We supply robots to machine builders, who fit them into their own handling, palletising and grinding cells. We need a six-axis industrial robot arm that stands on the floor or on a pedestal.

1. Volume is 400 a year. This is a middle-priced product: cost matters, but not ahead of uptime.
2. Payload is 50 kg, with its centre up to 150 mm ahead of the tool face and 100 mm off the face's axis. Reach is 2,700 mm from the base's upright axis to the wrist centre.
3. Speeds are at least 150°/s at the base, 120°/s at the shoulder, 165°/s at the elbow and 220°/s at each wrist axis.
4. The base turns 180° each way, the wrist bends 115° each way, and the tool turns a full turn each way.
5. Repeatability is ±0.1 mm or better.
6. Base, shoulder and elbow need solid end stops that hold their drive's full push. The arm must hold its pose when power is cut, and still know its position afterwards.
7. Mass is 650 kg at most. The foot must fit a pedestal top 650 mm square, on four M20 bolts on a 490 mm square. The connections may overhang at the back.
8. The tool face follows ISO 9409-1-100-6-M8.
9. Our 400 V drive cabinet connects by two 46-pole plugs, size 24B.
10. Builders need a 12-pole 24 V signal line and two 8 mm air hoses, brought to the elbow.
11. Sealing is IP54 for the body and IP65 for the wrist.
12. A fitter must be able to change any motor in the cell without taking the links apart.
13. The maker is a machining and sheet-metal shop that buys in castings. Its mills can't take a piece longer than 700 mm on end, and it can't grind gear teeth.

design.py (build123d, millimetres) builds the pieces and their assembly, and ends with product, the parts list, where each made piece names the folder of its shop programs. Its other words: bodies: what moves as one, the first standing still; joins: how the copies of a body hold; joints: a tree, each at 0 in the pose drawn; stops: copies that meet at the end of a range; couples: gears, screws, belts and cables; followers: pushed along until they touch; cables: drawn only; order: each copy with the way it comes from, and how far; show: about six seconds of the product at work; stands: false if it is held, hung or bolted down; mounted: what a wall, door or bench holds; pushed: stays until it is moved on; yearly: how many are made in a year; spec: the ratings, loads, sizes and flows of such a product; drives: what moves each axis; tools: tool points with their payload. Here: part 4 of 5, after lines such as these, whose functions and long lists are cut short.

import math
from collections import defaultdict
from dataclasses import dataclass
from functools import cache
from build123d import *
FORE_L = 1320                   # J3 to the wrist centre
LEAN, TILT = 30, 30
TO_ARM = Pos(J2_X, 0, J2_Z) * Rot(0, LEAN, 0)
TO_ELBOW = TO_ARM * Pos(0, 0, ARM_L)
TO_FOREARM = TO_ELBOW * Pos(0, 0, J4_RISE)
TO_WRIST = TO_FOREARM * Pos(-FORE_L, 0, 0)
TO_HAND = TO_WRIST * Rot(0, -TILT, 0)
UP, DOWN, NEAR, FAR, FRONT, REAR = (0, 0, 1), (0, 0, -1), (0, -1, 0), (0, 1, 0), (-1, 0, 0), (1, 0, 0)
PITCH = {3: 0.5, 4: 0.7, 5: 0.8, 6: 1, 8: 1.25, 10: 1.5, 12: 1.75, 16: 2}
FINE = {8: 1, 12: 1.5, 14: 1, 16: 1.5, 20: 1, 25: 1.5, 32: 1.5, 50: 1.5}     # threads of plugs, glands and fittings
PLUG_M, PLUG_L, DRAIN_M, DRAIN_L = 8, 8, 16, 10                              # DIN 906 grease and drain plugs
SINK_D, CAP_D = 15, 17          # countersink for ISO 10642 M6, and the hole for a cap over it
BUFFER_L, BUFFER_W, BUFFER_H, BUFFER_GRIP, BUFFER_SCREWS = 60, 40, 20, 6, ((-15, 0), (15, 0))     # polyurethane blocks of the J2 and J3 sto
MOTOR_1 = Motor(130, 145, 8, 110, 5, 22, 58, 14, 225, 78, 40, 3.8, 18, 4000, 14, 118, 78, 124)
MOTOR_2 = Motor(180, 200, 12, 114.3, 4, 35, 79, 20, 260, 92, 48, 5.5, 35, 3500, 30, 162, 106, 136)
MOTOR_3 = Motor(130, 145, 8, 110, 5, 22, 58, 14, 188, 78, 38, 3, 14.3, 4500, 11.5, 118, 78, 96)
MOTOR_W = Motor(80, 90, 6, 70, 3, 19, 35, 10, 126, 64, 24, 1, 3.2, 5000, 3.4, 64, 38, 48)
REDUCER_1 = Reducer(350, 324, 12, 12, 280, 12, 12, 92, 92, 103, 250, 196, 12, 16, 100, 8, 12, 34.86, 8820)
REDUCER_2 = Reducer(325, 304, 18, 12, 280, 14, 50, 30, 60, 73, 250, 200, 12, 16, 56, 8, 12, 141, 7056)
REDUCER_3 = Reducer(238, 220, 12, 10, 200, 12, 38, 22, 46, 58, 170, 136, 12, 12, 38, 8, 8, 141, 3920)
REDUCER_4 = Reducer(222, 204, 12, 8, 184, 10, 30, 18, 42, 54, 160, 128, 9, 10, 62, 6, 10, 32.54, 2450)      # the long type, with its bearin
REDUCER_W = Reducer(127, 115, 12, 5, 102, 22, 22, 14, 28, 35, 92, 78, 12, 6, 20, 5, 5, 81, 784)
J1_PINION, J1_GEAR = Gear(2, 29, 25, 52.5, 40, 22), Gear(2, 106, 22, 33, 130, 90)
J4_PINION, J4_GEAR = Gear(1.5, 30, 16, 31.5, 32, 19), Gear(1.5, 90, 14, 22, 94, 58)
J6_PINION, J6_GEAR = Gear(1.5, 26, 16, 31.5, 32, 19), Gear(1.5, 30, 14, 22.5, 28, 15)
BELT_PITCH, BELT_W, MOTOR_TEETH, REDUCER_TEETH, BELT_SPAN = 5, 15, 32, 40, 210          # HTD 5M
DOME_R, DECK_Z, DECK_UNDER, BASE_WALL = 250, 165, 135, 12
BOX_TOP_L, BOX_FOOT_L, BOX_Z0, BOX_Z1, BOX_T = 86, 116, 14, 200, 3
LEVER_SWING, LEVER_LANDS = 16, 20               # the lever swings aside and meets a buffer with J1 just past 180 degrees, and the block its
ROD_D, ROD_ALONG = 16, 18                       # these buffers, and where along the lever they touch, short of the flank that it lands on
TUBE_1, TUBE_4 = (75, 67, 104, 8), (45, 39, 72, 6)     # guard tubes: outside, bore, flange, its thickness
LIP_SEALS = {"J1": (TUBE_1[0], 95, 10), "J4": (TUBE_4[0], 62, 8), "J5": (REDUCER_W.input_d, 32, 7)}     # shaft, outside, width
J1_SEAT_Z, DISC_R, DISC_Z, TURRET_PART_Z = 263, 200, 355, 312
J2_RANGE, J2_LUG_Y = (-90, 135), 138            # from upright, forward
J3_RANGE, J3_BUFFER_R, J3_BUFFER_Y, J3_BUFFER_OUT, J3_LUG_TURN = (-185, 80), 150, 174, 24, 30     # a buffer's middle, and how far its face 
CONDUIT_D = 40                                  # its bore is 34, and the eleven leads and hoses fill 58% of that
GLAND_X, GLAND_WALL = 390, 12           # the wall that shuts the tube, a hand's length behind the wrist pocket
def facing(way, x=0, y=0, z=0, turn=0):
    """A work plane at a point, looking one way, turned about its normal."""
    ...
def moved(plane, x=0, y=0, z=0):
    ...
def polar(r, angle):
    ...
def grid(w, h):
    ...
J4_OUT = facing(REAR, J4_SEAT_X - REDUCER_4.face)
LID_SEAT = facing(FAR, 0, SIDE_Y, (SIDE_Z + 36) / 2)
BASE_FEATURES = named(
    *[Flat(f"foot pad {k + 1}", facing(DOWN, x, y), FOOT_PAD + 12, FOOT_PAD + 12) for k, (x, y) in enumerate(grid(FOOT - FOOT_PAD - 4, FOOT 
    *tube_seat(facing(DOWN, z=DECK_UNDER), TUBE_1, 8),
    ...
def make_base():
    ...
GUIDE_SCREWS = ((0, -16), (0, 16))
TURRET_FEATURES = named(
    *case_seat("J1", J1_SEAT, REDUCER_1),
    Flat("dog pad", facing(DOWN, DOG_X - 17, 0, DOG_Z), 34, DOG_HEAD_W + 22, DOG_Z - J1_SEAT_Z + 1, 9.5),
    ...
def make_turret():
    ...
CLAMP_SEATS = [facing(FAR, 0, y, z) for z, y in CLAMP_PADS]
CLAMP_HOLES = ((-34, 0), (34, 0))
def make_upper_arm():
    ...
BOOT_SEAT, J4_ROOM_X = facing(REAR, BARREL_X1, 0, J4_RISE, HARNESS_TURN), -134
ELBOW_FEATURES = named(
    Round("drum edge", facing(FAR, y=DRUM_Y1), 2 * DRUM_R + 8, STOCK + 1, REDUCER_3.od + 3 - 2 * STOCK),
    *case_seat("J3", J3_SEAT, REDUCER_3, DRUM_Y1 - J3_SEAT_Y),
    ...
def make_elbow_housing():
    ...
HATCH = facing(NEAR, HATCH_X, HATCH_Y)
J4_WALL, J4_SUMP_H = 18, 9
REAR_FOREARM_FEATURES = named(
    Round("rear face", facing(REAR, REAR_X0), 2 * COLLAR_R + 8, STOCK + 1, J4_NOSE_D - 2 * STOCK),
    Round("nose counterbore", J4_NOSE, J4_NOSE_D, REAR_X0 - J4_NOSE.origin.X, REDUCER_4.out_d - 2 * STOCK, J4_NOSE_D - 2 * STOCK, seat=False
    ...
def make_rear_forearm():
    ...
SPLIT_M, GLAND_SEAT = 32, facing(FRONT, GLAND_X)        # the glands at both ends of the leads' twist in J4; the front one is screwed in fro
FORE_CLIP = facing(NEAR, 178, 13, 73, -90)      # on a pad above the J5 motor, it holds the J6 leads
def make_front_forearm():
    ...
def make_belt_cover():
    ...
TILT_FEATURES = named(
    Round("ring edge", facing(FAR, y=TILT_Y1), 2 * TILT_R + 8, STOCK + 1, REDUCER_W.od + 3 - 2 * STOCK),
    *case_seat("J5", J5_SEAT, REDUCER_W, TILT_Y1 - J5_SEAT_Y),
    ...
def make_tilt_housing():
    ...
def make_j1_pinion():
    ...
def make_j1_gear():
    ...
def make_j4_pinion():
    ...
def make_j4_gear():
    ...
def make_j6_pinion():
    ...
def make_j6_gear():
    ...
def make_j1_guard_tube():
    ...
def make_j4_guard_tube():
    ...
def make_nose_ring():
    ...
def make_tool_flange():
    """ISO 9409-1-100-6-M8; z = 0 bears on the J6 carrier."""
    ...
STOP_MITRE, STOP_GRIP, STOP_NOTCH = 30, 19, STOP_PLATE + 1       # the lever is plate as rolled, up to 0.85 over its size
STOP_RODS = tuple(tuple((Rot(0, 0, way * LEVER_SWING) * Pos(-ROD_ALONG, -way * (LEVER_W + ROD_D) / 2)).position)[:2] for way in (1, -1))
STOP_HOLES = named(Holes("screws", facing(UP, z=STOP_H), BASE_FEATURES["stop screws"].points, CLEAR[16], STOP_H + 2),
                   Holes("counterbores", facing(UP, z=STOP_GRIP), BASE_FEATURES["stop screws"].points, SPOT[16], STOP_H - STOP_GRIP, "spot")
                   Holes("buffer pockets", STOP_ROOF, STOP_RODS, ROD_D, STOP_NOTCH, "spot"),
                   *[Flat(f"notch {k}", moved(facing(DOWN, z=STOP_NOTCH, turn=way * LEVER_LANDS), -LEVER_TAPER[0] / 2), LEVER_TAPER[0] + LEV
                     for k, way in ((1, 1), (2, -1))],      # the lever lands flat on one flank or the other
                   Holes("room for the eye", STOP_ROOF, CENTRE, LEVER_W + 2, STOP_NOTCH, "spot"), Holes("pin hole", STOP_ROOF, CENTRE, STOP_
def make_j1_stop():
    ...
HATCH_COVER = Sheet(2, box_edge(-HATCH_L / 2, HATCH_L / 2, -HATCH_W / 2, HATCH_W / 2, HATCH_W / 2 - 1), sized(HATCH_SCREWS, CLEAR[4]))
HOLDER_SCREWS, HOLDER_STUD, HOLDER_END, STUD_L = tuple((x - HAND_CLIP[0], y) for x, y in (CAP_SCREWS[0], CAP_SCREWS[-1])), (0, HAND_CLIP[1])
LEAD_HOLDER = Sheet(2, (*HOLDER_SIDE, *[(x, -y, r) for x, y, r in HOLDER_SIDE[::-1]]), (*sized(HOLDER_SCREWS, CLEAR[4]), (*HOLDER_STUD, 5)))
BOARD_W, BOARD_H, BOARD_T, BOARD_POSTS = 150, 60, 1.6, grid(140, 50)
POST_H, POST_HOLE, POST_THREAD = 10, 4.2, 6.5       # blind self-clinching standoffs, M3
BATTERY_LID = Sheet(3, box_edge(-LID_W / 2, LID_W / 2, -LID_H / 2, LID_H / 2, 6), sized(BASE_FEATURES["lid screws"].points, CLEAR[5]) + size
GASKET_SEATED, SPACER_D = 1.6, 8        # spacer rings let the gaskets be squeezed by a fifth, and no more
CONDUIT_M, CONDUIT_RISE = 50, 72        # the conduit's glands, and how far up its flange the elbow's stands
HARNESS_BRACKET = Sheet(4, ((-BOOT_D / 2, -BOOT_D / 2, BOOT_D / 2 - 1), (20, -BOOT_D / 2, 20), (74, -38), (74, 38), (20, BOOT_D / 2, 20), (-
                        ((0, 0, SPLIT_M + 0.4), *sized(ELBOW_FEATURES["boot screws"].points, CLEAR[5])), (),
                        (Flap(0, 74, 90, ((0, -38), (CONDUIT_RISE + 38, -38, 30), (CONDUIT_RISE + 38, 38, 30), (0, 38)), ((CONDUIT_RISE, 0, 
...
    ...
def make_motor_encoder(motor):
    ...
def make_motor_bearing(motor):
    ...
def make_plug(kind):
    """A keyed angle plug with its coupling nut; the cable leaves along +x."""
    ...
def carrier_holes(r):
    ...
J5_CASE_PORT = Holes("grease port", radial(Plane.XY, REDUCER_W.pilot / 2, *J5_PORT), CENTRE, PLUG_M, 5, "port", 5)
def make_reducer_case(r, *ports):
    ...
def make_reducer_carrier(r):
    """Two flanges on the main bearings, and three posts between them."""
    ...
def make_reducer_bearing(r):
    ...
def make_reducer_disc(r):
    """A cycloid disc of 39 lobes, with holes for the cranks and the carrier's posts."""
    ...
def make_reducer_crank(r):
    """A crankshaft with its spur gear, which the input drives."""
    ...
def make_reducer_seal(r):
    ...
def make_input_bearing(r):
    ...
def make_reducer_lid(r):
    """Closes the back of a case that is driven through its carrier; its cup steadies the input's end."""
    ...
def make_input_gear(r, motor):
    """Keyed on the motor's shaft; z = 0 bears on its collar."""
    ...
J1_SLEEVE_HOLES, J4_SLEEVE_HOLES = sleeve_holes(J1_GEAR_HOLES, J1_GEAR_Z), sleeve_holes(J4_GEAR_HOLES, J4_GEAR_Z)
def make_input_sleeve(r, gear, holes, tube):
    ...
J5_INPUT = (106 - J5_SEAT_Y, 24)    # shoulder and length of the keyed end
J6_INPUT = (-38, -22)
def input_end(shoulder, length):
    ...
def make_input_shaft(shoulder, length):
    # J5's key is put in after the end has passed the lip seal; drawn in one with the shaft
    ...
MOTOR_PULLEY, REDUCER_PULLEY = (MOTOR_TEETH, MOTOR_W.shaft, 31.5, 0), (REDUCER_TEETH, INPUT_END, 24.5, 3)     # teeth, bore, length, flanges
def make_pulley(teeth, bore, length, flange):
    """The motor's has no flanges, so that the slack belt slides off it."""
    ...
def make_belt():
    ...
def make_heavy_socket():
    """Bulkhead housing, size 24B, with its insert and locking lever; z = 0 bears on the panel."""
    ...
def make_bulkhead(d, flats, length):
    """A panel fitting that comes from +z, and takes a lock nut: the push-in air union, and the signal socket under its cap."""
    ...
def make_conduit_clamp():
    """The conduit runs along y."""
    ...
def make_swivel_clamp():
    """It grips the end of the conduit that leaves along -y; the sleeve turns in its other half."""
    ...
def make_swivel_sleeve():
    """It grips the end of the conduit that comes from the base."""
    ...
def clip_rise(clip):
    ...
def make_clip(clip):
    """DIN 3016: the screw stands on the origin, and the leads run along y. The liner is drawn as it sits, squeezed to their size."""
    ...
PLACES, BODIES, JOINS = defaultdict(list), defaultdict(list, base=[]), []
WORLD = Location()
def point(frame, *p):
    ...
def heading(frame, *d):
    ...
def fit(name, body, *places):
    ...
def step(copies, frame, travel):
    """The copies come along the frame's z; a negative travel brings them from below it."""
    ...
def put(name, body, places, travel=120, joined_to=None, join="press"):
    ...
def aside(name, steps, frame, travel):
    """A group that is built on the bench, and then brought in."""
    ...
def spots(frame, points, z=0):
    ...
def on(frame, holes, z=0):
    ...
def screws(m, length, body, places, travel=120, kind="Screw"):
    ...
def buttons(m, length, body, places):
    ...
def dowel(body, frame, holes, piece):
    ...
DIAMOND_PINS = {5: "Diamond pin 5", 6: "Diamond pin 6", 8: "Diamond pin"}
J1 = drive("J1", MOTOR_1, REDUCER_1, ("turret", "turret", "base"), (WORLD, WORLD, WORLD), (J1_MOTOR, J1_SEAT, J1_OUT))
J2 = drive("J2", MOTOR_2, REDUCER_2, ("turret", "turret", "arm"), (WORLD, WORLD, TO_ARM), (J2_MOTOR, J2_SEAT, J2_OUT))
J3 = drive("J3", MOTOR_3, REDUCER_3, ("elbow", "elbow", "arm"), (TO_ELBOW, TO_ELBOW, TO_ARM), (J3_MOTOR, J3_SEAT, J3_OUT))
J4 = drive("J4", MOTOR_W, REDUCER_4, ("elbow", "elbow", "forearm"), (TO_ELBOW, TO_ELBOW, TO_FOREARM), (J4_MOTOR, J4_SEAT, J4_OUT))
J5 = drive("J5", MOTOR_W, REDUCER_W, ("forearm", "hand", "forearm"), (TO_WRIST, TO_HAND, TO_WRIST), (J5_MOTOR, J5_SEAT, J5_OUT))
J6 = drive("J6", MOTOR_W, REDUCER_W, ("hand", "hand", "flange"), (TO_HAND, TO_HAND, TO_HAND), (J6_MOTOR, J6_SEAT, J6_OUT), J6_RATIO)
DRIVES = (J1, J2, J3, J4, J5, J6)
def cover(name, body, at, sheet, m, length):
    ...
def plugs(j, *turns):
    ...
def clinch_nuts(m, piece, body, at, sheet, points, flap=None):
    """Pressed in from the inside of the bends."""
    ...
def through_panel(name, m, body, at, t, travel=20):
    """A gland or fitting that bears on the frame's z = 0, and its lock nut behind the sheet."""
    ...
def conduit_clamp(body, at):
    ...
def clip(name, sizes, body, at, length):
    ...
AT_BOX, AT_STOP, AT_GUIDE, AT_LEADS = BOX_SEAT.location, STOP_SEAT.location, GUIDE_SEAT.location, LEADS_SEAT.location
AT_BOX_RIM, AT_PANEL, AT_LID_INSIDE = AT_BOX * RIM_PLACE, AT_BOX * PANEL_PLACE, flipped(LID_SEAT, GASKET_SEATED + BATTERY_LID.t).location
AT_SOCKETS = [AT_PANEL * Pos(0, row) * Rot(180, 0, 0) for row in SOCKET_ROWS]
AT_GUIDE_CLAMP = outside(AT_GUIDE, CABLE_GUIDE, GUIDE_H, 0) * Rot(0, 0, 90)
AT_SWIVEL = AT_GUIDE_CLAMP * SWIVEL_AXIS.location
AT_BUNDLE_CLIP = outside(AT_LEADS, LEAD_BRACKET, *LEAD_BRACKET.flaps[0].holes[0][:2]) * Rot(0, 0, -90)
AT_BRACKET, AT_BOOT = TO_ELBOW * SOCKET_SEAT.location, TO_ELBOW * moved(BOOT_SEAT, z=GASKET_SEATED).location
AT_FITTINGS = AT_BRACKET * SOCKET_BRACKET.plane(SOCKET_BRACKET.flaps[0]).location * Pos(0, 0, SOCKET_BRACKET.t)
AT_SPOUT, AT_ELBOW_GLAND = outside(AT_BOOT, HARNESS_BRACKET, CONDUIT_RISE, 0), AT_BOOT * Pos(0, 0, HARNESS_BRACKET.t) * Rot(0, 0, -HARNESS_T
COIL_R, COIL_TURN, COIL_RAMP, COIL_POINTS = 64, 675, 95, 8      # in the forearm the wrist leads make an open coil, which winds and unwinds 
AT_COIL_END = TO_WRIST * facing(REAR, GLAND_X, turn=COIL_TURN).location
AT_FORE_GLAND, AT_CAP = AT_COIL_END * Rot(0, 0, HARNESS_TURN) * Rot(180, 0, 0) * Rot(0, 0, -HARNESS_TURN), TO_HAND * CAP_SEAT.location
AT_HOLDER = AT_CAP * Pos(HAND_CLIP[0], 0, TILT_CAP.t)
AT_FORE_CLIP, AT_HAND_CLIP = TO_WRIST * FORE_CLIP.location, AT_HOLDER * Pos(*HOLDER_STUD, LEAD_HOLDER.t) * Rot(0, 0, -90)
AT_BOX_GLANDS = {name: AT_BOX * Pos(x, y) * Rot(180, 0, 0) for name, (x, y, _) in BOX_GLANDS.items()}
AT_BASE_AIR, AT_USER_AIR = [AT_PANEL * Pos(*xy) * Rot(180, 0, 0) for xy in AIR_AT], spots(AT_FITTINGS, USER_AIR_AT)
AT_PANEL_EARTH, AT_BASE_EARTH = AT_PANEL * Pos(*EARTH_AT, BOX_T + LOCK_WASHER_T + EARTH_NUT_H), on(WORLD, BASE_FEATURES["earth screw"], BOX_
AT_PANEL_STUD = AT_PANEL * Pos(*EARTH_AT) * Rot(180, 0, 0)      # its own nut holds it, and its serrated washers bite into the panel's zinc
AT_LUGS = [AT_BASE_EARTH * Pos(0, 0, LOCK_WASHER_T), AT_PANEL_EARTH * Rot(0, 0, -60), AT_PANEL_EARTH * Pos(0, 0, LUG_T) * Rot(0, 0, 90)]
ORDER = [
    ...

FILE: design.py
    # The harness is drawn in from the base, with its contacts crimped on; then its clamps, clips and split glands are shut on it, and the plugs' housings are put on
    *aside("lead bracket", [put("Lead bracket", "turret", AT_LEADS), *[clinch_nuts(6, "Lead bracket", "turret", AT_LEADS, LEAD_BRACKET, f.holes, f) for f in LEAD_BRACKET.flaps],
                            *clip("Bundle clip", BUNDLE_CLIP, "turret", AT_BUNDLE_CLIP, 12)], AT_LEADS, 400),
    screws(6, 12, "turret", spots(AT_LEADS, GUIDE_SCREWS, LEAD_BRACKET.t), 400),
    *aside("cable guide", [put("Cable guide", "turret", AT_GUIDE), *[clinch_nuts(6, "Cable guide", "turret", AT_GUIDE, CABLE_GUIDE, f.holes, f) for f in CABLE_GUIDE.flaps],
                           step(fit("Swivel clamp", "turret", AT_GUIDE_CLAMP) + fit("Swivel sleeve", "swivel", AT_SWIVEL), AT_GUIDE_CLAMP, 60),
                           screws(6, 16, "turret", spots(AT_GUIDE_CLAMP, CLAMP_HOLES, 8), 60)], AT_GUIDE, 400),
    screws(6, 12, "turret", spots(AT_GUIDE, GUIDE_SCREWS, CABLE_GUIDE.t), 400),
    *[s for at in CLAMP_SEATS for s in conduit_clamp("arm", TO_ARM * at.location)],
    {"put": fit(f"Gland M{SPLIT_M}", "forearm", AT_FORE_GLAND), "path": [[105 * v for v in heading(TO_WRIST, *FRONT)], [200 * v for v in heading(TO_WRIST, *NEAR)]]},
    *cover("Hatch cover", "forearm", TO_FOREARM * HATCH.location, HATCH_COVER, 4, 8),
    *clip("Twin clip", TWIN_CLIP, "forearm", AT_FORE_CLIP, 10),
    *aside("lead holder", [put("Lead holder", "hand", AT_HOLDER), put("Clinch stud M5", "hand", AT_HOLDER * Pos(*HOLDER_STUD), -20, "Lead holder-1"),
                           put("Twin clip", "hand", AT_HAND_CLIP, 40), put("Nut M5", "hand", AT_HAND_CLIP * Pos(0, 0, CLIP_TAB), 40)], TO_HAND, 160),
    buttons(4, 12, "hand", spots(AT_HOLDER, HOLDER_SCREWS, LEAD_HOLDER.t)),
    *plugs(J1, 0, 0), *plugs(J2, 0, 0), *plugs(J3, 180, 180), *plugs(J4, 180, 180), *plugs(J5, 180, 180), *plugs(J6, -90, -30),
    # boxes and fittings
    put("Boot gasket", "elbow", TO_ELBOW * BOOT_SEAT.location, 200), put("Spacer", "elbow", on(TO_ELBOW, ELBOW_FEATURES["boot screws"]), 40),
    *aside("harness bracket", [put("Harness bracket", "elbow", AT_BOOT), *through_panel(f"Gland M{SPLIT_M}", SPLIT_M, "elbow", AT_ELBOW_GLAND, HARNESS_BRACKET.t),
                               *through_panel(f"Gland M{CONDUIT_M}", CONDUIT_M, "elbow", AT_SPOUT, HARNESS_BRACKET.t, 140)], AT_BOOT, 200),
    screws(5, 14, "elbow", on(TO_ELBOW, ELBOW_FEATURES["boot screws"], GASKET_SEATED + HARNESS_BRACKET.t), 200),
    put("Socket bracket", "elbow", AT_BRACKET, 60), screws(5, 12, "elbow", spots(AT_BRACKET, SOCKET_BRACKET.holes, SOCKET_BRACKET.t), 80),
    *through_panel("User socket", 20, "elbow", AT_FITTINGS * Pos(*USER_SOCKET_AT), SOCKET_BRACKET.t),
    *[s for at in AT_USER_AIR for s in through_panel("Air union", 14, "elbow", at, SOCKET_BRACKET.t)],
    *aside("box", [put("Box frame", "base", AT_BOX), *[clinch_nuts(5, "Box frame", "base", AT_BOX, BOX_FRAME, f.holes, f) for f in BOX_FRAME.flaps],
                   *aside("rim", [put("Box rim", "base", AT_BOX_RIM, 120, "Box frame-1", "weld"),
                                  {"put": clinch_nuts(5, "Box rim", "base", AT_BOX_RIM, BOX_RIM, PANEL_SCREWS)["put"], "path": [[3 * v for v in heading(AT_BOX_RIM, *UP)], [-150, 0, 0]]}], AT_BOX, 150),
                   *[s for name, (_, _, m) in BOX_GLANDS.items() for s in through_panel(f"Gland M{m}", m, "base", AT_BOX_GLANDS[name], BOX_T)]], AT_BOX, 80),
    screws(6, 12, "base", on(WORLD, BASE_FEATURES["box screws"], BOX_T), 160),
    put("Lock washer", "base", AT_BASE_EARTH, 160), put("Earth lug", "base", AT_LUGS[0], 160), put("Earth screw", "base", AT_LUGS[0] * Pos(0, 0, LUG_T), 160),
    put("Box gasket", "base", AT_BOX_RIM * Rot(0, 180, 0), 40), put("Spacer", "base", spots(AT_BOX_RIM * Rot(0, 180, 0), PANEL_SCREWS), 40),
    *aside("panel", [{"put": fit("Box panel", "base", AT_PANEL)}, clinch_nuts(4, "Box panel", "base", AT_PANEL, BOX_PANEL, SOCKET_SCREWS), put("Heavy socket", "base", AT_SOCKETS, 60),
                     screws(4, 10, "base", [place for at in AT_SOCKETS for place in spots(at, grid(*SOCKET_PITCH), 4)], 60),
                     *[s for at in AT_BASE_AIR for s in through_panel("Air union", 14, "base", at, BOX_T)],
                     put("Lock washer", "base", AT_PANEL_STUD, 40), put("Earth stud", "base", AT_PANEL_STUD * Pos(0, 0, LOCK_WASHER_T), 40),
                     put("Lock washer", "base", AT_PANEL * Pos(*EARTH_AT, BOX_T), 40), put("Earth nut", "base", AT_PANEL * Pos(*EARTH_AT, BOX_T + LOCK_WASHER_T), 40),
                     *[put("Earth lug", "base", at, 40) for at in AT_LUGS[1:]],
                     put("Lock washer", "base", AT_PANEL_EARTH * Pos(0, 0, 2 * LUG_T), 40),
                     put("Earth nut", "base", AT_PANEL_EARTH * Pos(0, 0, 2 * LUG_T + LOCK_WASHER_T), 40)], AT_PANEL, -200),
    buttons(5, 12, "base", spots(AT_PANEL * Rot(0, 180, 0), PANEL_SCREWS)),
    *[buttons(5, 8, "base", [AT_BOX * BOX_FRAME.plane(flap).location * Pos(x, y) * Rot(180, 0, 0) for x, y, _ in flap.holes]) for flap in BOX_FRAME.flaps],
    put("Battery gasket", "base", LID_SEAT.location, 40), put("Spacer", "base", on(WORLD, BASE_FEATURES["lid screws"]), 40),
    *aside("lid", [{"put": fit("Battery lid", "base", LID_SEAT.location * Pos(0, 0, GASKET_SEATED))}, put("Standoff", "base", spots(AT_LID_INSIDE, BOARD_POSTS), -30, "Battery lid-1"),
                   put("Battery board", "base", AT_LID_INSIDE * Pos(0, 0, POST_H), 40), screws(3, 6, "base", spots(AT_LID_INSIDE, BOARD_POSTS, POST_H + BOARD_T), 40)],
           LID_SEAT.location, 100),
    buttons(5, 12, "base", on(WORLD, BASE_FEATURES["lid screws"], GASKET_SEATED + BATTERY_LID.t)),
    dowel("base", WORLD, BASE_FEATURES["stop pin"], "Base"), put("J1 lever", "stop lever", AT_STOP, 40),
    *aside("stop", [put("J1 stop", "base", AT_STOP), put("Buffer rod", "base", spots(AT_STOP, STOP_RODS), -40)], AT_STOP, 60),
    screws(16, 45, "base", on(AT_STOP, STOP_HOLES["counterbores"])),
]

if __name__ == "__main__":
    assembly = Compound(children=[
        PLACES["Base"][0] * make_base(),  # Base-1
        PLACES["Turret"][0] * make_turret(),  # Turret-1
        PLACES["Upper arm"][0] * make_upper_arm(),  # Upper arm-1
        PLACES["Elbow housing"][0] * make_elbow_housing(),  # Elbow housing-1
        PLACES["Rear forearm"][0] * make_rear_forearm(),  # Rear forearm-1
        PLACES["Front forearm"][0] * make_front_forearm(),  # Front forearm-1
        PLACES["Belt cover"][0] * make_belt_cover(),  # Belt cover-1
        PLACES["Tilt housing"][0] * make_tilt_housing(),  # Tilt housing-1
        PLACES["J1 pinion"][0] * make_j1_pinion(),  # J1 pinion-1
        PLACES["J1 gear"][0] * make_j1_gear(),  # J1 gear-1
        PLACES["J4 pinion"][0] * make_j4_pinion(),  # J4 pinion-1
        PLACES["J4 gear"][0] * make_j4_gear(),  # J4 gear-1
        PLACES["J6 pinion"][0] * make_j6_pinion(),  # J6 pinion-1
        PLACES["J6 gear"][0] * make_j6_gear(),  # J6 gear-1
        PLACES["J1 guard tube"][0] * make_j1_guard_tube(),  # J1 guard tube-1
        PLACES["J4 guard tube"][0] * make_j4_guard_tube(),  # J4 guard tube-1
        PLACES["Nose ring"][0] * make_nose_ring(),  # Nose ring-1
        PLACES["Tool flange"][0] * make_tool_flange(),  # Tool flange-1
        PLACES["J1 stop"][0] * make_j1_stop(),  # J1 stop-1
        PLACES["Motor plate"][0] * make_motor_plate(),  # Motor plate-1
        PLACES["J1 dog"][0] * make_j1_dog(),  # J1 dog-1
        PLACES["J1 lever"][0] * make_j1_lever(),  # J1 lever-1
        PLACES["J2 cover"][0] * make_j2_cover(),  # J2 cover-1
        PLACES["J3 cover"][0] * make_j3_cover(),  # J3 cover-1
        PLACES["Battery lid"][0] * make_battery_lid(),  # Battery lid-1
        PLACES["Box frame"][0] * make_box_frame(),  # Box frame-1
        PLACES["Box rim"][0] * make_box_rim(),  # Box rim-1
        PLACES["Box panel"][0] * make_box_panel(),  # Box panel-1
        PLACES["Cable guide"][0] * make_cable_guide(),  # Cable guide-1
        PLACES["Harness bracket"][0] * make_harness_bracket(),  # Harness bracket-1
        PLACES["Lead bracket"][0] * make_lead_bracket(),  # Lead bracket-1
        PLACES["Socket bracket"][0] * make_socket_bracket(),  # Socket bracket-1
        PLACES["Hatch cover"][0] * make_hatch_cover(),  # Hatch cover-1
        PLACES["Tilt cap"][0] * make_tilt_cap(),  # Tilt cap-1
        PLACES["Lead holder"][0] * make_lead_holder(),  # Lead holder-1
        PLACES["Oval plug"][0] * make_oval_plug(),  # Oval plug-1
        PLACES["Box gasket"][0] * make_box_gasket(),  # Box gasket-1
        PLACES["Battery gasket"][0] * make_battery_gasket(),  # Battery gasket-1
        PLACES["Boot gasket"][0] * make_boot_gasket(),  # Boot gasket-1
        PLACES["Battery board"][0] * make_battery_board(),  # Battery board-1
        PLACES["J1 motor frame"][0] * make_motor_frame(MOTOR_1),  # J1 motor frame-1
        PLACES["J1 motor stator"][0] * make_motor_stator(MOTOR_1),  # J1 motor stator-1
        PLACES["J1 motor rotor"][0] * make_motor_rotor(MOTOR_1),  # J1 motor rotor-1
        PLACES["J1 motor brake"][0] * make_motor_brake(MOTOR_1),  # J1 motor brake-1
        PLACES["J1 motor encoder"][0] * make_motor_encoder(MOTOR_1),  # J1 motor encoder-1
        *[at * make_motor_bearing(MOTOR_1) for at in PLACES["J1 motor bearing"]],  # J1 motor bearing
        PLACES["J2 motor frame"][0] * make_motor_frame(MOTOR_2),  # J2 motor frame-1
        PLACES["J2 motor stator"][0] * make_motor_stator(MOTOR_2),  # J2 motor stator-1
        PLACES["J2 motor rotor"][0] * make_motor_rotor(MOTOR_2),  # J2 motor rotor-1
        PLACES["J2 motor brake"][0] * make_motor_brake(MOTOR_2),  # J2 motor brake-1
        PLACES["J2 motor encoder"][0] * make_motor_encoder(MOTOR_2),  # J2 motor encoder-1
        *[at * make_motor_bearing(MOTOR_2) for at in PLACES["J2 motor bearing"]],  # J2 motor bearing
        PLACES["J3 motor frame"][0] * make_motor_frame(MOTOR_3),  # J3 motor frame-1
        PLACES["J3 motor stator"][0] * make_motor_stator(MOTOR_3),  # J3 motor stator-1
        PLACES["J3 motor rotor"][0] * make_motor_rotor(MOTOR_3),  # J3 motor rotor-1
        PLACES["J3 motor brake"][0] * make_motor_brake(MOTOR_3),  # J3 motor brake-1
        PLACES["J3 motor encoder"][0] * make_motor_encoder(MOTOR_3),  # J3 motor encoder-1
        *[at * make_motor_bearing(MOTOR_3) for at in PLACES["J3 motor bearing"]],  # J3 motor bearing
        *[at * make_motor_frame(MOTOR_W) for at in PLACES["Wrist motor frame"]],  # Wrist motor frame
        *[at * make_motor_stator(MOTOR_W) for at in PLACES["Wrist motor stator"]],  # Wrist motor stator
        *[at * make_motor_rotor(MOTOR_W) for at in PLACES["Wrist motor rotor"]],  # Wrist motor rotor
        *[at * make_motor_brake(MOTOR_W) for at in PLACES["Wrist motor brake"]],  # Wrist motor brake
        *[at * make_motor_encoder(MOTOR_W) for at in PLACES["Wrist motor encoder"]],  # Wrist motor encoder
        *[at * make_motor_bearing(MOTOR_W) for at in PLACES["Wrist motor bearing"]],  # Wrist motor bearing
        PLACES["J1 reducer case"][0] * make_reducer_case(REDUCER_1),  # J1 reducer case-1
        PLACES["J1 reducer seal"][0] * make_reducer_seal(REDUCER_1),  # J1 reducer seal-1
        PLACES["J1 reducer carrier"][0] * make_reducer_carrier(REDUCER_1),  # J1 reducer carrier-1
        *[at * make_reducer_bearing(REDUCER_1) for at in PLACES["J1 reducer bearing"]],  # J1 reducer bearing
        *[at * make_reducer_disc(REDUCER_1) for at in PLACES["J1 reducer disc"]],  # J1 reducer disc
        *[at * make_reducer_crank(REDUCER_1) for at in PLACES["J1 reducer crank"]],  # J1 reducer crank
        PLACES["J1 reducer input"][0] * make_input_sleeve(REDUCER_1, J1_GEAR, J1_SLEEVE_HOLES, TUBE_1),  # J1 reducer input-1
        *[at * make_input_bearing(REDUCER_1) for at in PLACES["J1 reducer input bearing"]],  # J1 reducer input bearing
        PLACES["J2 reducer case"][0] * make_reducer_case(REDUCER_2),  # J2 reducer case-1
        PLACES["J2 reducer seal"][0] * make_reducer_seal(REDUCER_2),  # J2 reducer seal-1
        PLACES["J2 reducer carrier"][0] * make_reducer_carrier(REDUCER_2),  # J2 reducer carrier-1
        *[at * make_reducer_bearing(REDUCER_2) for at in PLACES["J2 reducer bearing"]],  # J2 reducer bearing
        *[at * make_reducer_disc(REDUCER_2) for at in PLACES["J2 reducer disc"]],  # J2 reducer disc
        *[at * make_reducer_crank(REDUCER_2) for at in PLACES["J2 reducer crank"]],  # J2 reducer crank
        PLACES["J2 reducer input"][0] * make_input_gear(REDUCER_2, MOTOR_2),  # J2 reducer input-1
        PLACES["J3 reducer case"][0] * make_reducer_case(REDUCER_3),  # J3 reducer case-1
        PLACES["J3 reducer seal"][0] * make_reducer_seal(REDUCER_3),  # J3 reducer seal-1
        PLACES["J3 reducer carrier"][0] * make_reducer_carrier(REDUCER_3),  # J3 reducer carrier-1
        *[at * make_reducer_bearing(REDUCER_3) for at in PLACES["J3 reducer bearing"]],  # J3 reducer bearing
        *[at * make_reducer_disc(REDUCER_3) for at in PLACES["J3 reducer disc"]],  # J3 reducer disc
        *[at * make_reducer_crank(REDUCER_3) for at in PLACES["J3 reducer crank"]],  # J3 reducer crank
        PLACES["J3 reducer input"][0] * make_input_gear(REDUCER_3, MOTOR_3),  # J3 reducer input-1
        PLACES["J4 reducer case"][0] * make_reducer_case(REDUCER_4),  # J4 reducer case-1
        PLACES["J4 reducer seal"][0] * make_reducer_seal(REDUCER_4),  # J4 reducer seal-1
        PLACES["J4 reducer carrier"][0] * make_reducer_carrier(REDUCER_4),  # J4 reducer carrier-1
        *[at * make_reducer_bearing(REDUCER_4) for at in PLACES["J4 reducer bearing"]],  # J4 reducer bearing
        *[at * make_reducer_disc(REDUCER_4) for at in PLACES["J4 reducer disc"]],  # J4 reducer disc
        *[at * make_reducer_crank(REDUCER_4) for at in PLACES["J4 reducer crank"]],  # J4 reducer crank
        PLACES["J4 reducer input"][0] * make_input_sleeve(REDUCER_4, J4_GEAR, J4_SLEEVE_HOLES, TUBE_4),  # J4 reducer input-1
        *[at * make_input_bearing(REDUCER_4) for at in PLACES["J4 reducer input bearing"]],  # J4 reducer input bearing
        PLACES["J5 reducer case"][0] * make_reducer_case(REDUCER_W, J5_CASE_PORT),  # J5 reducer case-1
        PLACES["J5 reducer seal"][0] * make_reducer_seal(REDUCER_W),  # J5 reducer seal-1
        PLACES["J5 reducer carrier"][0] * make_reducer_carrier(REDUCER_W),  # J5 reducer carrier-1
        *[at * make_reducer_bearing(REDUCER_W) for at in PLACES["J5 reducer bearing"]],  # J5 reducer bearing
        *[at * make_reducer_disc(REDUCER_W) for at in PLACES["J5 reducer disc"]],  # J5 reducer disc
        *[at * make_reducer_crank(REDUCER_W) for at in PLACES["J5 reducer crank"]],  # J5 reducer crank
        PLACES["J5 reducer input"][0] * make_input_shaft(*J5_INPUT),  # J5 reducer input-1
        *[at * make_input_bearing(REDUCER_W) for at in PLACES["J5 reducer input bearing"]],  # J5 reducer input bearing
        PLACES["J5 reducer lid"][0] * make_reducer_lid(REDUCER_W),  # J5 reducer lid-1
        PLACES["J6 reducer case"][0] * make_reducer_case(REDUCER_W),  # J6 reducer case-1
        PLACES["J6 reducer seal"][0] * make_reducer_seal(REDUCER_W),  # J6 reducer seal-1
        PLACES["J6 reducer carrier"][0] * make_reducer_carrier(REDUCER_W),  # J6 reducer carrier-1
        *[at * make_reducer_bearing(REDUCER_W) for at in PLACES["J6 reducer bearing"]],  # J6 reducer bearing
        *[at * make_reducer_disc(REDUCER_W) for at in PLACES["J6 reducer disc"]],  # J6 reducer disc
        *[at * make_reducer_crank(REDUCER_W) for at in PLACES["J6 reducer crank"]],  # J6 reducer crank
        PLACES["J6 reducer input"][0] * make_input_shaft(*J6_INPUT),  # J6 reducer input-1
        *[at * make_input_bearing(REDUCER_W) for at in PLACES["J6 reducer input bearing"]],  # J6 reducer input bearing
        PLACES["Dowel 8"][0] * make_dowel(8),  # Dowel 8-1
        PLACES["Dowel 12"][0] * make_locating_pin(TURRET_FEATURES["dog dowel"]),  # Dowel 12-1
        PLACES["Dowel 16"][0] * make_locating_pin(BASE_FEATURES["stop pin"]),  # Dowel 16-1
        *[at * make_diamond_pin(REAR_FOREARM_FEATURES["diamond pin"]) for at in PLACES["Diamond pin"]],  # Diamond pin
        *[at * make_diamond_pin(ELBOW_FEATURES["J4 case dowel"]) for at in PLACES["Diamond pin 6"]],  # Diamond pin 6
        *[at * make_diamond_pin(TILT_FEATURES["J5 case dowel"]) for at in PLACES["Diamond pin 5"]],  # Diamond pin 5
        *[at * make_gland(12) for at in PLACES["Gland M12"]],  # Gland M12
        *[at * make_gland(16) for at in PLACES["Gland M16"]],  # Gland M16
        *[at * make_gland(25) for at in PLACES["Gland M25"]],  # Gland M25
        *[at * make_gland(32) for at in PLACES["Gland M32"]],  # Gland M32
        *[at * make_gland(50) for at in PLACES["Gland M50"]],  # Gland M50
        PLACES["Lock nut M12"][0] * make_lock_nut(12),  # Lock nut M12-1
        *[at * make_lock_nut(14) for at in PLACES["Lock nut M14"]],  # Lock nut M14
        *[at * make_lock_nut(16) for at in PLACES["Lock nut M16"]],  # Lock nut M16
        PLACES["Lock nut M20"][0] * make_lock_nut(20),  # Lock nut M20-1
        *[at * make_lock_nut(25) for at in PLACES["Lock nut M25"]],  # Lock nut M25
        PLACES["Lock nut M32"][0] * make_lock_nut(32),  # Lock nut M32-1
        *[at * make_lock_nut(50) for at in PLACES["Lock nut M50"]],  # Lock nut M50

        *[at * make_standoff() for at in PLACES["Standoff"]],  # Standoff
        *[at * make_washer(6) for at in PLACES["End washer M6"]],  # End washer M6
        PLACES["End washer M8"][0] * make_washer(8),  # End washer M8-1
        PLACES["J1 lip seal"][0] * make_lip_seal(*LIP_SEALS["J1"]),  # J1 lip seal-1
        PLACES["J4 lip seal"][0] * make_lip_seal(*LIP_SEALS["J4"]),  # J4 lip seal-1
        PLACES["J5 lip seal"][0] * make_lip_seal(*LIP_SEALS["J5"]),  # J5 lip seal-1
        PLACES["Earth stud"][0] * make_screw(6, 20),  # Earth stud-1
        PLACES["Earth screw"][0] * make_screw(6, 16),  # Earth screw-1
        *[at * make_nut(6) for at in PLACES["Earth nut"]],  # Earth nut
        PLACES["Nut M5"][0] * make_nut(5),  # Nut M5-1
        PLACES["Clinch stud M5"][0] * make_clinch_stud(5),  # Clinch stud M5-1
        *[at * make_earth_lug() for at in PLACES["Earth lug"]],  # Earth lug
        *[at * make_lock_washer() for at in PLACES["Lock washer"]],  # Lock washer
        *[at * make_screw_plug(PLUG_M, PLUG_L) for at in PLACES["Grease plug"]],  # Grease plug
        *[at * make_screw_plug(DRAIN_M, DRAIN_L) for at in PLACES["Drain plug"]],  # Drain plug
        *[at * make_buffer() for at in PLACES["Buffer"]],  # Buffer
        *[at * make_buffer_rod() for at in PLACES["Buffer rod"]],  # Buffer rod
        *[at * make_screw_cap() for at in PLACES["Screw cap"]],  # Screw cap
        *[at * make_spacer() for at in PLACES["Spacer"]],  # Spacer
        *[at * make_flat_washer(6) for at in PLACES["Flat washer M6"]],  # Flat washer M6
        *[at * make_flat_washer(10) for at in PLACES["Flat washer M10"]],  # Flat washer M10
        PLACES["Motor pulley"][0] * make_pulley(*MOTOR_PULLEY),  # Motor pulley-1
        PLACES["Reducer pulley"][0] * make_pulley(*REDUCER_PULLEY),  # Reducer pulley-1
        PLACES["Belt"][0] * make_belt(),  # Belt-1
        *[at * make_plug("Power plug") for at in PLACES["Power plug"]],  # Power plug
        *[at * make_plug("Encoder plug") for at in PLACES["Encoder plug"]],  # Encoder plug
        *[at * make_plug("Wrist power plug") for at in PLACES["Wrist power plug"]],  # Wrist power plug
        *[at * make_plug("Wrist plug") for at in PLACES["Wrist plug"]],  # Wrist plug
        *[at * make_heavy_socket() for at in PLACES["Heavy socket"]],  # Heavy socket
        *[at * make_bulkhead(14, 17, 18) for at in PLACES["Air union"]],  # Air union
        PLACES["User socket"][0] * make_bulkhead(20, 24, 24),  # User socket-1
        *[at * make_conduit_clamp() for at in PLACES["Conduit clamp"]],  # Conduit clamp
        PLACES["Swivel clamp"][0] * make_swivel_clamp(),  # Swivel clamp-1
        PLACES["Swivel sleeve"][0] * make_swivel_sleeve(),  # Swivel sleeve-1
        PLACES["Bundle clip"][0] * make_clip(BUNDLE_CLIP),  # Bundle clip-1
        *[at * make_clip(TWIN_CLIP) for at in PLACES["Twin clip"]],  # Twin clip
        *[at * make_button_screw(4, 8) for at in PLACES["Button screw M4x8"]],  # Button screw M4x8
        *[at * make_button_screw(4, 10) for at in PLACES["Button screw M4x10"]],  # Button screw M4x10
        *[at * make_button_screw(4, 12) for at in PLACES["Button screw M4x12"]],  # Button screw M4x12
        *[at * make_button_screw(5, 8) for at in PLACES["Button screw M5x8"]],  # Button screw M5x8
        *[at * make_button_screw(5, 12) for at in PLACES["Button screw M5x12"]],  # Button screw M5x12
        *[at * make_sunk_screw(6, 50) for at in PLACES["Sunk screw M6x50"]],  # Sunk screw M6x50
        *[at * make_clinch_nut(4) for at in PLACES["Clinch nut M4"]],  # Clinch nut M4
        *[at * make_clinch_nut(5) for at in PLACES["Clinch nut M5"]],  # Clinch nut M5
        *[at * make_clinch_nut(6) for at in PLACES["Clinch nut M6"]],  # Clinch nut M6
        PLACES["O-ring 45x2"][0] * make_o_ring(45, 2),  # O-ring 45x2-1
        *[at * make_o_ring(63, 1.5) for at in PLACES["O-ring 63x1.5"]],  # O-ring 63x1.5
        *[at * make_o_ring(73, 1.5) for at in PLACES["O-ring 73x1.5"]],  # O-ring 73x1.5
        PLACES["O-ring 75x2"][0] * make_o_ring(75, 2),  # O-ring 75x2-1
        *[at * make_o_ring(99, 2) for at in PLACES["O-ring 99x2"]],  # O-ring 99x2
        PLACES["O-ring 107x2"][0] * make_o_ring(107, 2),  # O-ring 107x2-1
        PLACES["O-ring 112x2"][0] * make_o_ring(112, 2),  # O-ring 112x2-1
        *[at * make_o_ring(115, 2) for at in PLACES["O-ring 115x2"]],  # O-ring 115x2
        PLACES["O-ring 119x2"][0] * make_o_ring(119, 2),  # O-ring 119x2-1
        PLACES["O-ring 166x3"][0] * make_o_ring(166, 3),  # O-ring 166x3-1
        PLACES["O-ring 170x3"][0] * make_o_ring(170, 3),  # O-ring 170x3-1
        PLACES["O-ring 181x2"][0] * make_o_ring(181, 2),  # O-ring 181x2-1
        PLACES["O-ring 195x3"][0] * make_o_ring(195, 3),  # O-ring 195x3-1
        *[at * make_o_ring(275, 3) for at in PLACES["O-ring 275x3"]],  # O-ring 275x3
        *[at * make_screw(3, 6) for at in PLACES["Screw M3x6"]],  # Screw M3x6
        *[at * make_screw(4, 10) for at in PLACES["Screw M4x10"]],  # Screw M4x10
        *[at * make_screw(4, 12) for at in PLACES["Screw M4x12"]],  # Screw M4x12
        *[at * make_screw(4, 14) for at in PLACES["Screw M4x14"]],  # Screw M4x14
        PLACES["Screw M5x10"][0] * make_screw(5, 10),  # Screw M5x10-1
        *[at * make_screw(5, 12) for at in PLACES["Screw M5x12"]],  # Screw M5x12
        *[at * make_screw(5, 14) for at in PLACES["Screw M5x14"]],  # Screw M5x14
        *[at * make_screw(5, 16) for at in PLACES["Screw M5x16"]],  # Screw M5x16
        *[at * make_screw(5, 25) for at in PLACES["Screw M5x25"]],  # Screw M5x25
        *[at * make_screw(5, 40) for at in PLACES["Screw M5x40"]],  # Screw M5x40
        *[at * make_screw(6, 12) for at in PLACES["Screw M6x12"]],  # Screw M6x12
        *[at * make_screw(6, 16) for at in PLACES["Screw M6x16"]],  # Screw M6x16
        *[at * make_screw(6, 20) for at in PLACES["Screw M6x20"]],  # Screw M6x20
        *[at * make_screw(6, 25) for at in PLACES["Screw M6x25"]],  # Screw M6x25
        *[at * make_screw(6, 30) for at in PLACES["Screw M6x30"]],  # Screw M6x30
        *[at * make_screw(6, 35) for at in PLACES["Screw M6x35"]],  # Screw M6x35
        PLACES["Screw M8x20"][0] * make_screw(8, 20),  # Screw M8x20-1
        *[at * make_screw(8, 30) for at in PLACES["Screw M8x30"]],  # Screw M8x30
        *[at * make_screw(8, 35) for at in PLACES["Screw M8x35"]],  # Screw M8x35
        PLACES["Screw M8x40"][0] * make_screw(8, 40),  # Screw M8x40-1
        *[at * make_screw(10, 35) for at in PLACES["Screw M10x35"]],  # Screw M10x35
        *[at * make_screw(10, 40) for at in PLACES["Screw M10x40"]],  # Screw M10x40
        *[at * make_screw(12, 35) for at in PLACES["Screw M12x35"]],  # Screw M12x35
        *[at * make_screw(12, 45) for at in PLACES["Screw M12x45"]],  # Screw M12x45
        *[at * make_screw(12, 50) for at in PLACES["Screw M12x50"]],  # Screw M12x50
        *[at * make_screw(12, 60) for at in PLACES["Screw M12x60"]],  # Screw M12x60
        *[at * make_screw(16, 45) for at in PLACES["Screw M16x45"]],  # Screw M16x45
    ])


# ---------------------------------------------------------------- what each piece is
def made(name, material, finish, **more):
    return {name: {"folder": name.lower().replace(" ", "_"), "material": material, "finish": finish, **more}}


def bought(name, what, material, finish, grams, threads=()):
    return {name: {"bought": what, "material": material, "finish": finish, "grams": round(grams, 1), **({"threads": list(threads)} if threads else {})}}


def motor_pieces(j):
    m, name, kg = j.motor, j.motor_name, j.motor.kg * 10
    what = f"AC servo motor, {m.frame} frame, 400 V, {m.kw} kW, {m.nm} N m, to {m.top_rpm} rpm, with shaft seal, 24 V brake, absolute encoder and PTC thermal protector"
    mouths = [thread(PLUGS[kind][0] - 6, 1, at.origin, moved(at, z=-5).origin) for kind, at in sockets(m)]
    return {**bought(f"{name} frame", what, "aluminium", "#2e2d2f paint", 27 * kg, mouths), **bought(f"{name} stator", what, "electrical steel", "copper", 36 * kg),
            **bought(f"{name} rotor", what, "steel", "steel", 21 * kg, tapped(end_hole(facing(DOWN, z=-m.shaft_l), m.shaft))),
            **bought(f"{name} brake", what, "steel", "blackened steel", 12 * kg), **bought(f"{name} encoder", what, "aluminium", "aluminium", 1.6 * kg),
            **bought(f"{name} bearing", what, "bearing steel", "steel", 1.2 * kg)}


INPUT_THREADS = {"J1": tapped(J1_SLEEVE_HOLES), "J4": tapped(J4_SLEEVE_HOLES), "J5": tapped(input_end(*J5_INPUT)), "J6": tapped(input_end(*J6_INPUT))}


REDUCER_PARTS = ("case", "seal", "carrier", "bearing", "disc", "crank", "input", "input bearing", "lid")
REDUCER_GRAMS = {"J1": (31800, 150, 17800, 1150, 4450, 590, 3330, 38), "J2": (12500, 130, 21700, 1250, 5300, 1160, 1310), "J3": (6450, 65, 7850, 450, 1800, 415, 510),
                 "J4": (4310, 45, 5130, 445, 1265, 170, 1065, 18), "J5": (945, 8, 1360, 90, 270, 67, 225, 4, 82), "J6": (945, 8, 1360, 90, 270, 67, 185, 4)}


def reducer_pieces(j):
    what = f"cycloidal reducer, {j.reducer.od} across, {j.ratio}:1, with output seal and main bearings for {j.reducer.moment} N m of tilt"
    threads = {"carrier": tapped(carrier_holes(j.reducer)["screws"]), "input": INPUT_THREADS.get(j.name), "case": tapped(J5_CASE_PORT) if j is J5 else None}
    pieces = {}
    for part, grams in zip(REDUCER_PARTS, REDUCER_GRAMS[j.name]):
        material, finish = ("rubber FKM", "black rubber") if part == "seal" else ("steel", WHITE if (j, part) == (J1, "case") else "steel")
        pieces |= bought(f"{j.name} reducer {part}", what, material, finish, grams, threads.get(part))
    return pieces


def stud(d, pitch, length):
    return [thread(d, pitch, (0, 0, 0), (0, 0, -length), True)]


WHITE, BLACK = "#f1f1ef paint", "black paint"
IRON, ALLOY, SHEET_STEEL, SHEET_ALLOY, BAR_ALLOY = "ductile iron", "aluminium A356", "steel DC01", "aluminium 5052-H32", "aluminium 6061-T6"
TOUGH_STEEL, CARBON_STEEL, MILD_STEEL, RUBBER = "alloy steel 42CrMo4", "steel C45", "mild steel S235", "rubber EPDM"
STANDARDS = {"Screw": "ISO4762", "Sunk screw": "ISO10642", "Button screw": "ISO7380", "Flat washer": "ISO7089", "O-ring": "ORING", "Clinch nut": "CLINCH", "Nut": "ISO4032"}
PLUG_DUTY = {"Power plug": "power and brake, 630 V 30 A", "Encoder plug": "signal", "Wrist power plug": "power and brake, 630 V 14 A", "Wrist plug": "signal"}
PIECES = {}
for entry in (
        *[made(name, IRON, WHITE) for name in ("Base", "Turret", "Upper arm")],
        *[made(name, ALLOY, WHITE) for name in ("Elbow housing", "Rear forearm", "Front forearm", "Belt cover", "Tilt housing")],        # all but the cover come from the foundry heat-treated to T6
        *[made(f"{j} {kind}", TOUGH_STEEL, "steel") for j in ("J1", "J4", "J6") for kind in ("pinion", "gear")],
        *[made(f"{j} guard tube", CARBON_STEEL, "blackened steel") for j in ("J1", "J4")],
        made("Nose ring", BAR_ALLOY, WHITE), made("Tool flange", TOUGH_STEEL, "blackened steel"),
        made("J1 stop", CARBON_STEEL, WHITE), made("Motor plate", MILD_STEEL, "zinc steel"),
        made("J1 dog", TOUGH_STEEL, WHITE), made("J1 lever", TOUGH_STEEL, "blackened steel"),
        *[made(name, SHEET_STEEL, WHITE) for name in ("J2 cover", "J3 cover", "Battery lid", "Box frame", "Box rim")], made("Box panel", SHEET_STEEL, "zinc steel"),
        *[made(name, MILD_STEEL, BLACK) for name in ("Cable guide", "Harness bracket")], *[made(name, SHEET_STEEL, BLACK) for name in ("Lead bracket", "Socket bracket", "Lead holder")],
        made("Hatch cover", SHEET_ALLOY, WHITE), made("Tilt cap", SHEET_ALLOY, BLACK), *[made(name, RUBBER, "black rubber") for name in ("Oval plug", "Box gasket", "Battery gasket", "Boot gasket")],
        made("Battery board", "FR4", "green plastic"),
        *[motor_pieces(j) for j in (J1, J2, J3, J4)], *[reducer_pieces(j) for j in DRIVES],
        {name: {"bought": f"{STANDARDS[kind]} {size}", **({"finish": "zinc steel"} if kind == "Button screw" else {})} for name in PLACES for kind, _, size in [name.rpartition(" ")] if kind in STANDARDS},
        {"Dowel 8": {"bought": f"ISO2338 8x{DOWEL_L[8]}"}}, {f"Gland M{m}": {"bought": f"GLAND M{m}"} for m in (12, 16)},
        *[bought(f"Dowel {d}", f"locating dowel pin {d} x {DOWEL_L[d]}, hardened and ground, seat r6 and end g6", "bearing steel", "steel", grams) for d, grams in ((12, 31), (16, 70))],      # they take the J1 stop's load
        *[bought(DIAMOND_PINS[d], f"diamond locating dowel pin {d} x {DOWEL_L[d]}, hardened and ground, seat r6 and end g6", "steel", "steel", grams) for d, grams in ((5, 1.5), (6, 2.6), (8, 6))],
        {"Clinch stud M5": {"bought": f"STUD M5x{STUD_L}"}},
        bought("Gland M25", "cable gland M25x1.5, IP68", "PA6", "black plastic", 20, stud(25, FINE[25], 8)),
        bought(f"Gland M{SPLIT_M}", f"split cable gland M{SPLIT_M}x1.5 with a four-hole insert that grips each lead, IP66", "PA6", "black plastic", 38, stud(SPLIT_M, FINE[SPLIT_M], 10)),
        bought(f"Gland M{CONDUIT_M}", f"split conduit gland M{CONDUIT_M}x1.5 for {CONDUIT_D} mm, with a many-hole insert that grips each lead, IP66", "PA6", "black plastic", 95, stud(CONDUIT_M, FINE[CONDUIT_M], 10)),
        *[bought(f"Lock nut M{m}", f"lock nut M{m}x{FINE[m]}", "brass", "nickel", (0.866 * flats ** 2 - 0.785 * m ** 2) * height * 0.0085, [thread(m, FINE[m], (0, 0, 0), (0, 0, height))])
          for m, (flats, height) in LOCK_NUTS.items()],
        bought("Standoff", f"blind self-clinching standoff M3 x {POST_H}", "steel", "zinc steel", 0.8, [thread(3, PITCH[3], (0, 0, POST_H), (0, 0, POST_H - POST_THREAD))]),
        *[bought(f"End washer M{m}", f"extra large washer ISO 7094, size {m}", "steel", "steel", grams) for m, grams in ((6, 5), (8, 13))],
        *[bought(f"{j} lip seal", "radial shaft seal DIN 3760 {} x {} x {}".format(*size), "rubber FKM", "black rubber", size[1] / 3) for j, size in LIP_SEALS.items()],
        {"Earth stud": {"bought": "ISO4762 M6x20"}, "Earth screw": {"bought": "ISO4762 M6x16"}, "Earth nut": {"bought": "ISO4032 M6"}},
        bought("Earth lug", "angled ring terminal M6, 6 mm2", "copper", "tin", 3),
        bought("Lock washer", "serrated lock washer DIN 6798 A 6.4", "steel", "zinc steel", 0.3),
        bought("Grease plug", "screw plug DIN 906 M8x1", "steel", "zinc steel", 2, stud(PLUG_M, FINE[PLUG_M], PLUG_L)),
        bought("Drain plug", "screw plug DIN 906 M16x1.5", "steel", "zinc steel", 13, stud(DRAIN_M, FINE[DRAIN_M], DRAIN_L)),
        bought("Buffer", f"block buffer {BUFFER_L} x {BUFFER_W} x {BUFFER_H}, 90 Shore A, on a steel plate", "polyurethane rubber", "#b9b9b6 plastic", 105),
        bought("Buffer rod", f"round buffer {ROD_D} x {STOP_NOTCH}, 90 Shore A", "polyurethane rubber", "black rubber", 5),
        bought("Screw cap", f"push-in cap for a hole of {CAP_D}", "rubber EPDM", "#f1f1ef plastic", 0.5),
        bought("Spacer", f"spacer ring 5.3 x {SPACER_D} x {GASKET_SEATED}", "steel", "zinc steel", 0.4),
        bought("Motor pulley", f"timing pulley {MOTOR_TEETH}-5M-{BELT_W}, plain, keyed bore", "aluminium", "aluminium", 100),
        bought("Reducer pulley", f"timing pulley {REDUCER_TEETH}-5M-{BELT_W}, flanged, keyed bore", "aluminium", "aluminium", 158),
        bought("Belt", f"timing belt HTD 600-5M-{BELT_W}", "rubber CR", "black rubber", 36),
        *[bought(name, f"keyed angle plug M{d - 6}, {PLUG_DUTY[name]}, IP67", "zinc", "#2e2d2f paint", d * d / 7, stud(d - 6, 1, 4.5)) for name, (d, _, _) in PLUGS.items()],
        bought("Heavy socket", "heavy-duty connector, size 24B, 46 poles and earth, coded, 500 V 16 A", "aluminium", "grey paint", 330),
        bought("Air union", "push-in bulkhead union for 8 mm hose, M14x1", "brass", "black plastic", 30, stud(14, FINE[14], 12)),
        bought("User socket", "round signal socket, 12 poles, 24 V 2 A, M20x1, with cap", "brass", "nickel", 45, stud(20, FINE[20], 12)),
        bought("Conduit clamp", f"hinged conduit clamp for {CONDUIT_D} mm, with a rib for the corrugation", "PA6", "black plastic", 45),
        *[bought(f"Swivel {part}", f"split swivel clamp that joins two {CONDUIT_D} mm conduits, one of them free to turn", "PA6", "black plastic", grams) for part, grams in (("clamp", 70), ("sleeve", 12))],
        bought("Bundle clip", "rubber-lined clip DIN 3016, 28 x 15", "steel", "black rubber", 22),
        bought("Twin clip", "rubber-lined twin clip for 8 and 6 mm", "steel", "black rubber", 9)):
    PIECES |= entry


# ---------------------------------------------------------------- motion
def hinge(name, on, moves, frame, axis=UP, span=None):
    return {"name": name, "type": "hinge", "on": on, "moves": moves, "at": point(frame, 0, 0, 0), "axis": heading(frame, *axis), **({"range": span} if span else {})}


JOINTS = [hinge("J1", "base", "turret", J1.at_case, DOWN, [-180, 180]), hinge("J2", "turret", "arm", J2.at_case, DOWN, [LEAN + end for end in J2_RANGE]),
          hinge("J3", "arm", "elbow", J3.at_case, DOWN, list(J3_RANGE)), hinge("J4", "elbow", "forearm", J4.at_case, UP, [-200, 200]),
          hinge("J5", "forearm", "hand", J5.at_case, DOWN, [-130 - TILT, 130 - TILT]), hinge("J6", "hand", "flange", J6.at_case, UP, [-360, 360]),
          *[hinge(f"{j.name} rotor", j.motor_on, f"{j.name} rotor", j.at_motor) for j in DRIVES],
          *[hinge(f"{j.name} input", j.motor_on, f"{j.name} input", j.at_carrier, DOWN) for j in (J1, J4, J5, J6)],
          hinge("conduit swivel", "turret", "swivel", AT_SWIVEL), hinge("stop lever", "base", "stop lever", AT_STOP, UP, [-LEVER_SWING, LEVER_SWING])]
SPUR_PAIRS = {"J1": (J1_PINION, J1_GEAR), "J4": (J4_PINION, J4_GEAR), "J6": (J6_PINION, J6_GEAR)}
COUPLES = [*[{"follows": f"{j.name} {'input' if j.name in INPUT_THREADS else 'rotor'}", "drive": j.name, "ratio": way * j.ratio,
              "between": [f"{j.name} reducer input-1", f"{j.name} reducer {'lid' if j is J5 else 'carrier'}-1"], "unit": True} for j, way in zip(DRIVES, (-1, 1, -1, -1, 1 / J5.ratio - 1, -1))],
           *[{"follows": f"{j} rotor", "drive": f"{j} input", "ratio": -gear.teeth / pinion.teeth, "between": [f"{j} pinion-1", f"{j} gear-1"]} for j, (pinion, gear) in SPUR_PAIRS.items()],
           {"follows": "J5 rotor", "drive": "J5 input", "between": ["Motor pulley-1", "Reducer pulley-1"], "belt": "Belt-1"}]
# Rated: the motor's torque through its gearing at 75 to 85%. Peak: the least of three times that and what the reducer allows.
RATINGS = {"J1": (1900, 4900, 172), "J2": (4200, 10500, 134), "J3": (1600, 4000, 186), "J4": (250, 740, 255), "J5": (240, 610, 253), "J6": (180, 540, 367)}    # N m, N m, degrees a second


# ---------------------------------------------------------------- harness
def way(body, frame, *stations):
    return [[body, point(frame, *p), heading(frame, *d)] for p, d in stations]


def cable(d, *runs, finish="black rubber"):
    return {"d": d, "finish": finish, "through": [station for run in runs for station in run]}


def along(body, at, x, y, *heights):
    """Straight through a gland, from one height on it to the next."""
    return way(body, at, *[((x, y, z), UP if heights[-1] > heights[0] else DOWN) for z in heights])


def in_clip(body, at, sizes, x, z=0, sense=1):
    return way(body, at, *[((x, sense * end * sizes[1] / 2, clip_rise(sizes) + z), (0, sense, 0)) for end in (-1, 1)])


POWER, SIGNAL = AT_SOCKETS
# In the box each lead makes a U, so that the panel comes 80 away and swings aside with its wiring on: its socket and the place along that,
# the U's direction, reach and width, and its height over the box's back
LOOPS = {"J1 power": (POWER, 16, 0, 98, 104, 52), "J2 power": (POWER, -26, 175, 94, -100, 52), "J3 power": (POWER, 48, 70, 82, 74, 52), "J4 power": (POWER, -44, 55, 88, -56, 42),
         "J5 power": (POWER, -4, 190, 116, 52, 42), "J6 power": (POWER, 4, 350, 116, -80, 42), "J1 encoder": (SIGNAL, 28, 335, 84, -58, 36), "J2 encoder": (SIGNAL, -44, 125, 104, 52, 40),
         "J3 encoder": (SIGNAL, -30, 20, 118, 76, 78), "J4 encoder": (SIGNAL, 10, 330, 66, -42, 32), "J5 encoder": (SIGNAL, -12, 140, 136, 40, 16), "J6 encoder": (SIGNAL, -20, 145, 126, -40, 22),
         "user": (SIGNAL, -36, 250, 80, 52, 36), "battery": (SIGNAL, 36, 285, 92, -40, 74), "air 1": (AT_BASE_AIR[0], 0, 170, 116, -76, 70), "air 2": (AT_BASE_AIR[1], 0, 245, 94, 52, 62)}


def in_box(name):
    """From its socket or union, round its U, and through its gland."""
    socket, x, turn, reach, width, z = LOOPS[name]
    gland, (u, v, _) = (name, (0, 0, 0)) if name in BOX_GLANDS else ("trunk", TRUNK_LEADS[name])
    pin = socket * Pos(x, 0, -12 if name.startswith("air") else -16)
    ends = [(AT_BOX.inverse() * at).position for at in (pin, AT_BOX_GLANDS[gland] * Pos(u, v))]
    middle, bend = (ends[0] + ends[1]) / 2, reach - abs(width) / 2
    loop = way("base", AT_BOX * Pos(middle.X, middle.Y, z) * Rot(0, 0, turn), ((bend, -width / 2, 0), REAR), ((reach, 0, 0), (0, width, 0)), ((bend, width / 2, 0), FRONT))
    return way("base", pin, ((0, 0, 0), DOWN)) + loop + along("base", AT_BOX_GLANDS[gland], u, v, -10, INSERT_Z if gland == "trunk" else GLAND_SIZES[BOX_GLANDS[name][2]][1])


def up_the_tube(name, tunnel, sweep, at, place):
    """Through the tunnel, round the inside of the dome, up the J1 tube, and to its place in the turret's clip: a metre lies free to take J1's turn."""
    (r, last, z), side = sweep, math.copysign(1, tunnel[1])
    round_dome = [((*polar(r, side * a), z), (*polar(1, side * (a + 90)), 0)) for a in (90, last - 25)]
    inward = (*polar(110, side * last), z), (*polar(-1, side * last), 0)
    return in_box(name) + way("base", WORLD, (tunnel, (-1, 0.5 * side, 0)), *round_dome, inward, ((*at, DECK_UNDER), UP)) + way("turret", WORLD, ((*at, DISC_Z), UP)) + \
        in_clip("turret", AT_BUNDLE_CLIP, BUNDLE_CLIP, BUNDLE_CLIP[2][0][0] + place[0], place[1])


def from_conduit(name, *runs):
    x, y, d = TRUNK_LEADS[name]
    return cable(d, along("elbow", AT_SPOUT, x, y, INSERT_Z, -10), *runs, finish=sheath(name))


def sheath(name):
    return "black plastic" if name.startswith("air") else "black rubber"


def wrist_lead(name, *runs):
    """Through the gland on the elbow, down the J4 tube, round the coil, and through the gland in the forearm: over 1100 lie free to take J4's turn, at under 180 degrees a metre."""
    y, z, _ = WRIST_LEADS[name]
    _, height, _, length = GLAND_SIZES[SPLIT_M]
    start, end, step = J4_OUT.origin.X - J4_WALL - TUBE_4[3] - 4, GLAND_X + GLAND_WALL - FORE_L, COIL_TURN / (COIL_POINTS + 1)
    pitch = (end - start + 2 * COIL_RAMP) / (COIL_POINTS - 1)
    turns = [math.degrees(math.atan2(z, y)) + step * (k + 1) for k in range(COIL_POINTS)]
    coil = [((start - COIL_RAMP + k * pitch, *polar(COIL_R, a)), (pitch / math.radians(step), *polar(COIL_R, a + 90))) for k, a in enumerate(turns)]
    return from_conduit(name, along("elbow", AT_ELBOW_GLAND, y, z, height, -length), way("forearm", TO_FOREARM, ((start, y, z), FRONT), *coil),
                        along("forearm", AT_COIL_END, y, z, GLAND_WALL, -height), *runs)


def over_j5(loop, middle, sag):
    """From the forearm's clip to the hand's, in a free loop beside the J6 motor, which is long enough to bend on 3.5 diameters at the end of J5's range."""
    x = TWIN_CLIP[2][loop][0]
    return in_clip("forearm", AT_FORE_CLIP, TWIN_CLIP, x, sense=-1) + way("forearm", TO_WRIST, ((middle, FORE_CLIP.origin.Y - clip_rise(TWIN_CLIP), sag), FRONT)) + \
        in_clip("hand", AT_HAND_CLIP, TWIN_CLIP, x, sense=-1)


TRUNK = tuple(AT_SWIVEL.position)[:2]
BATTERY_LOOP = (((30, 232, 80), (-1, 0, -0.4)), ((-56, 230, 70), FRONT), ((-78, 232, 92), UP), ((-56, 234, 114), REAR), ((30, 236, 106), (1, 0, -0.3)))      # so the lid comes 250 away, plugged in
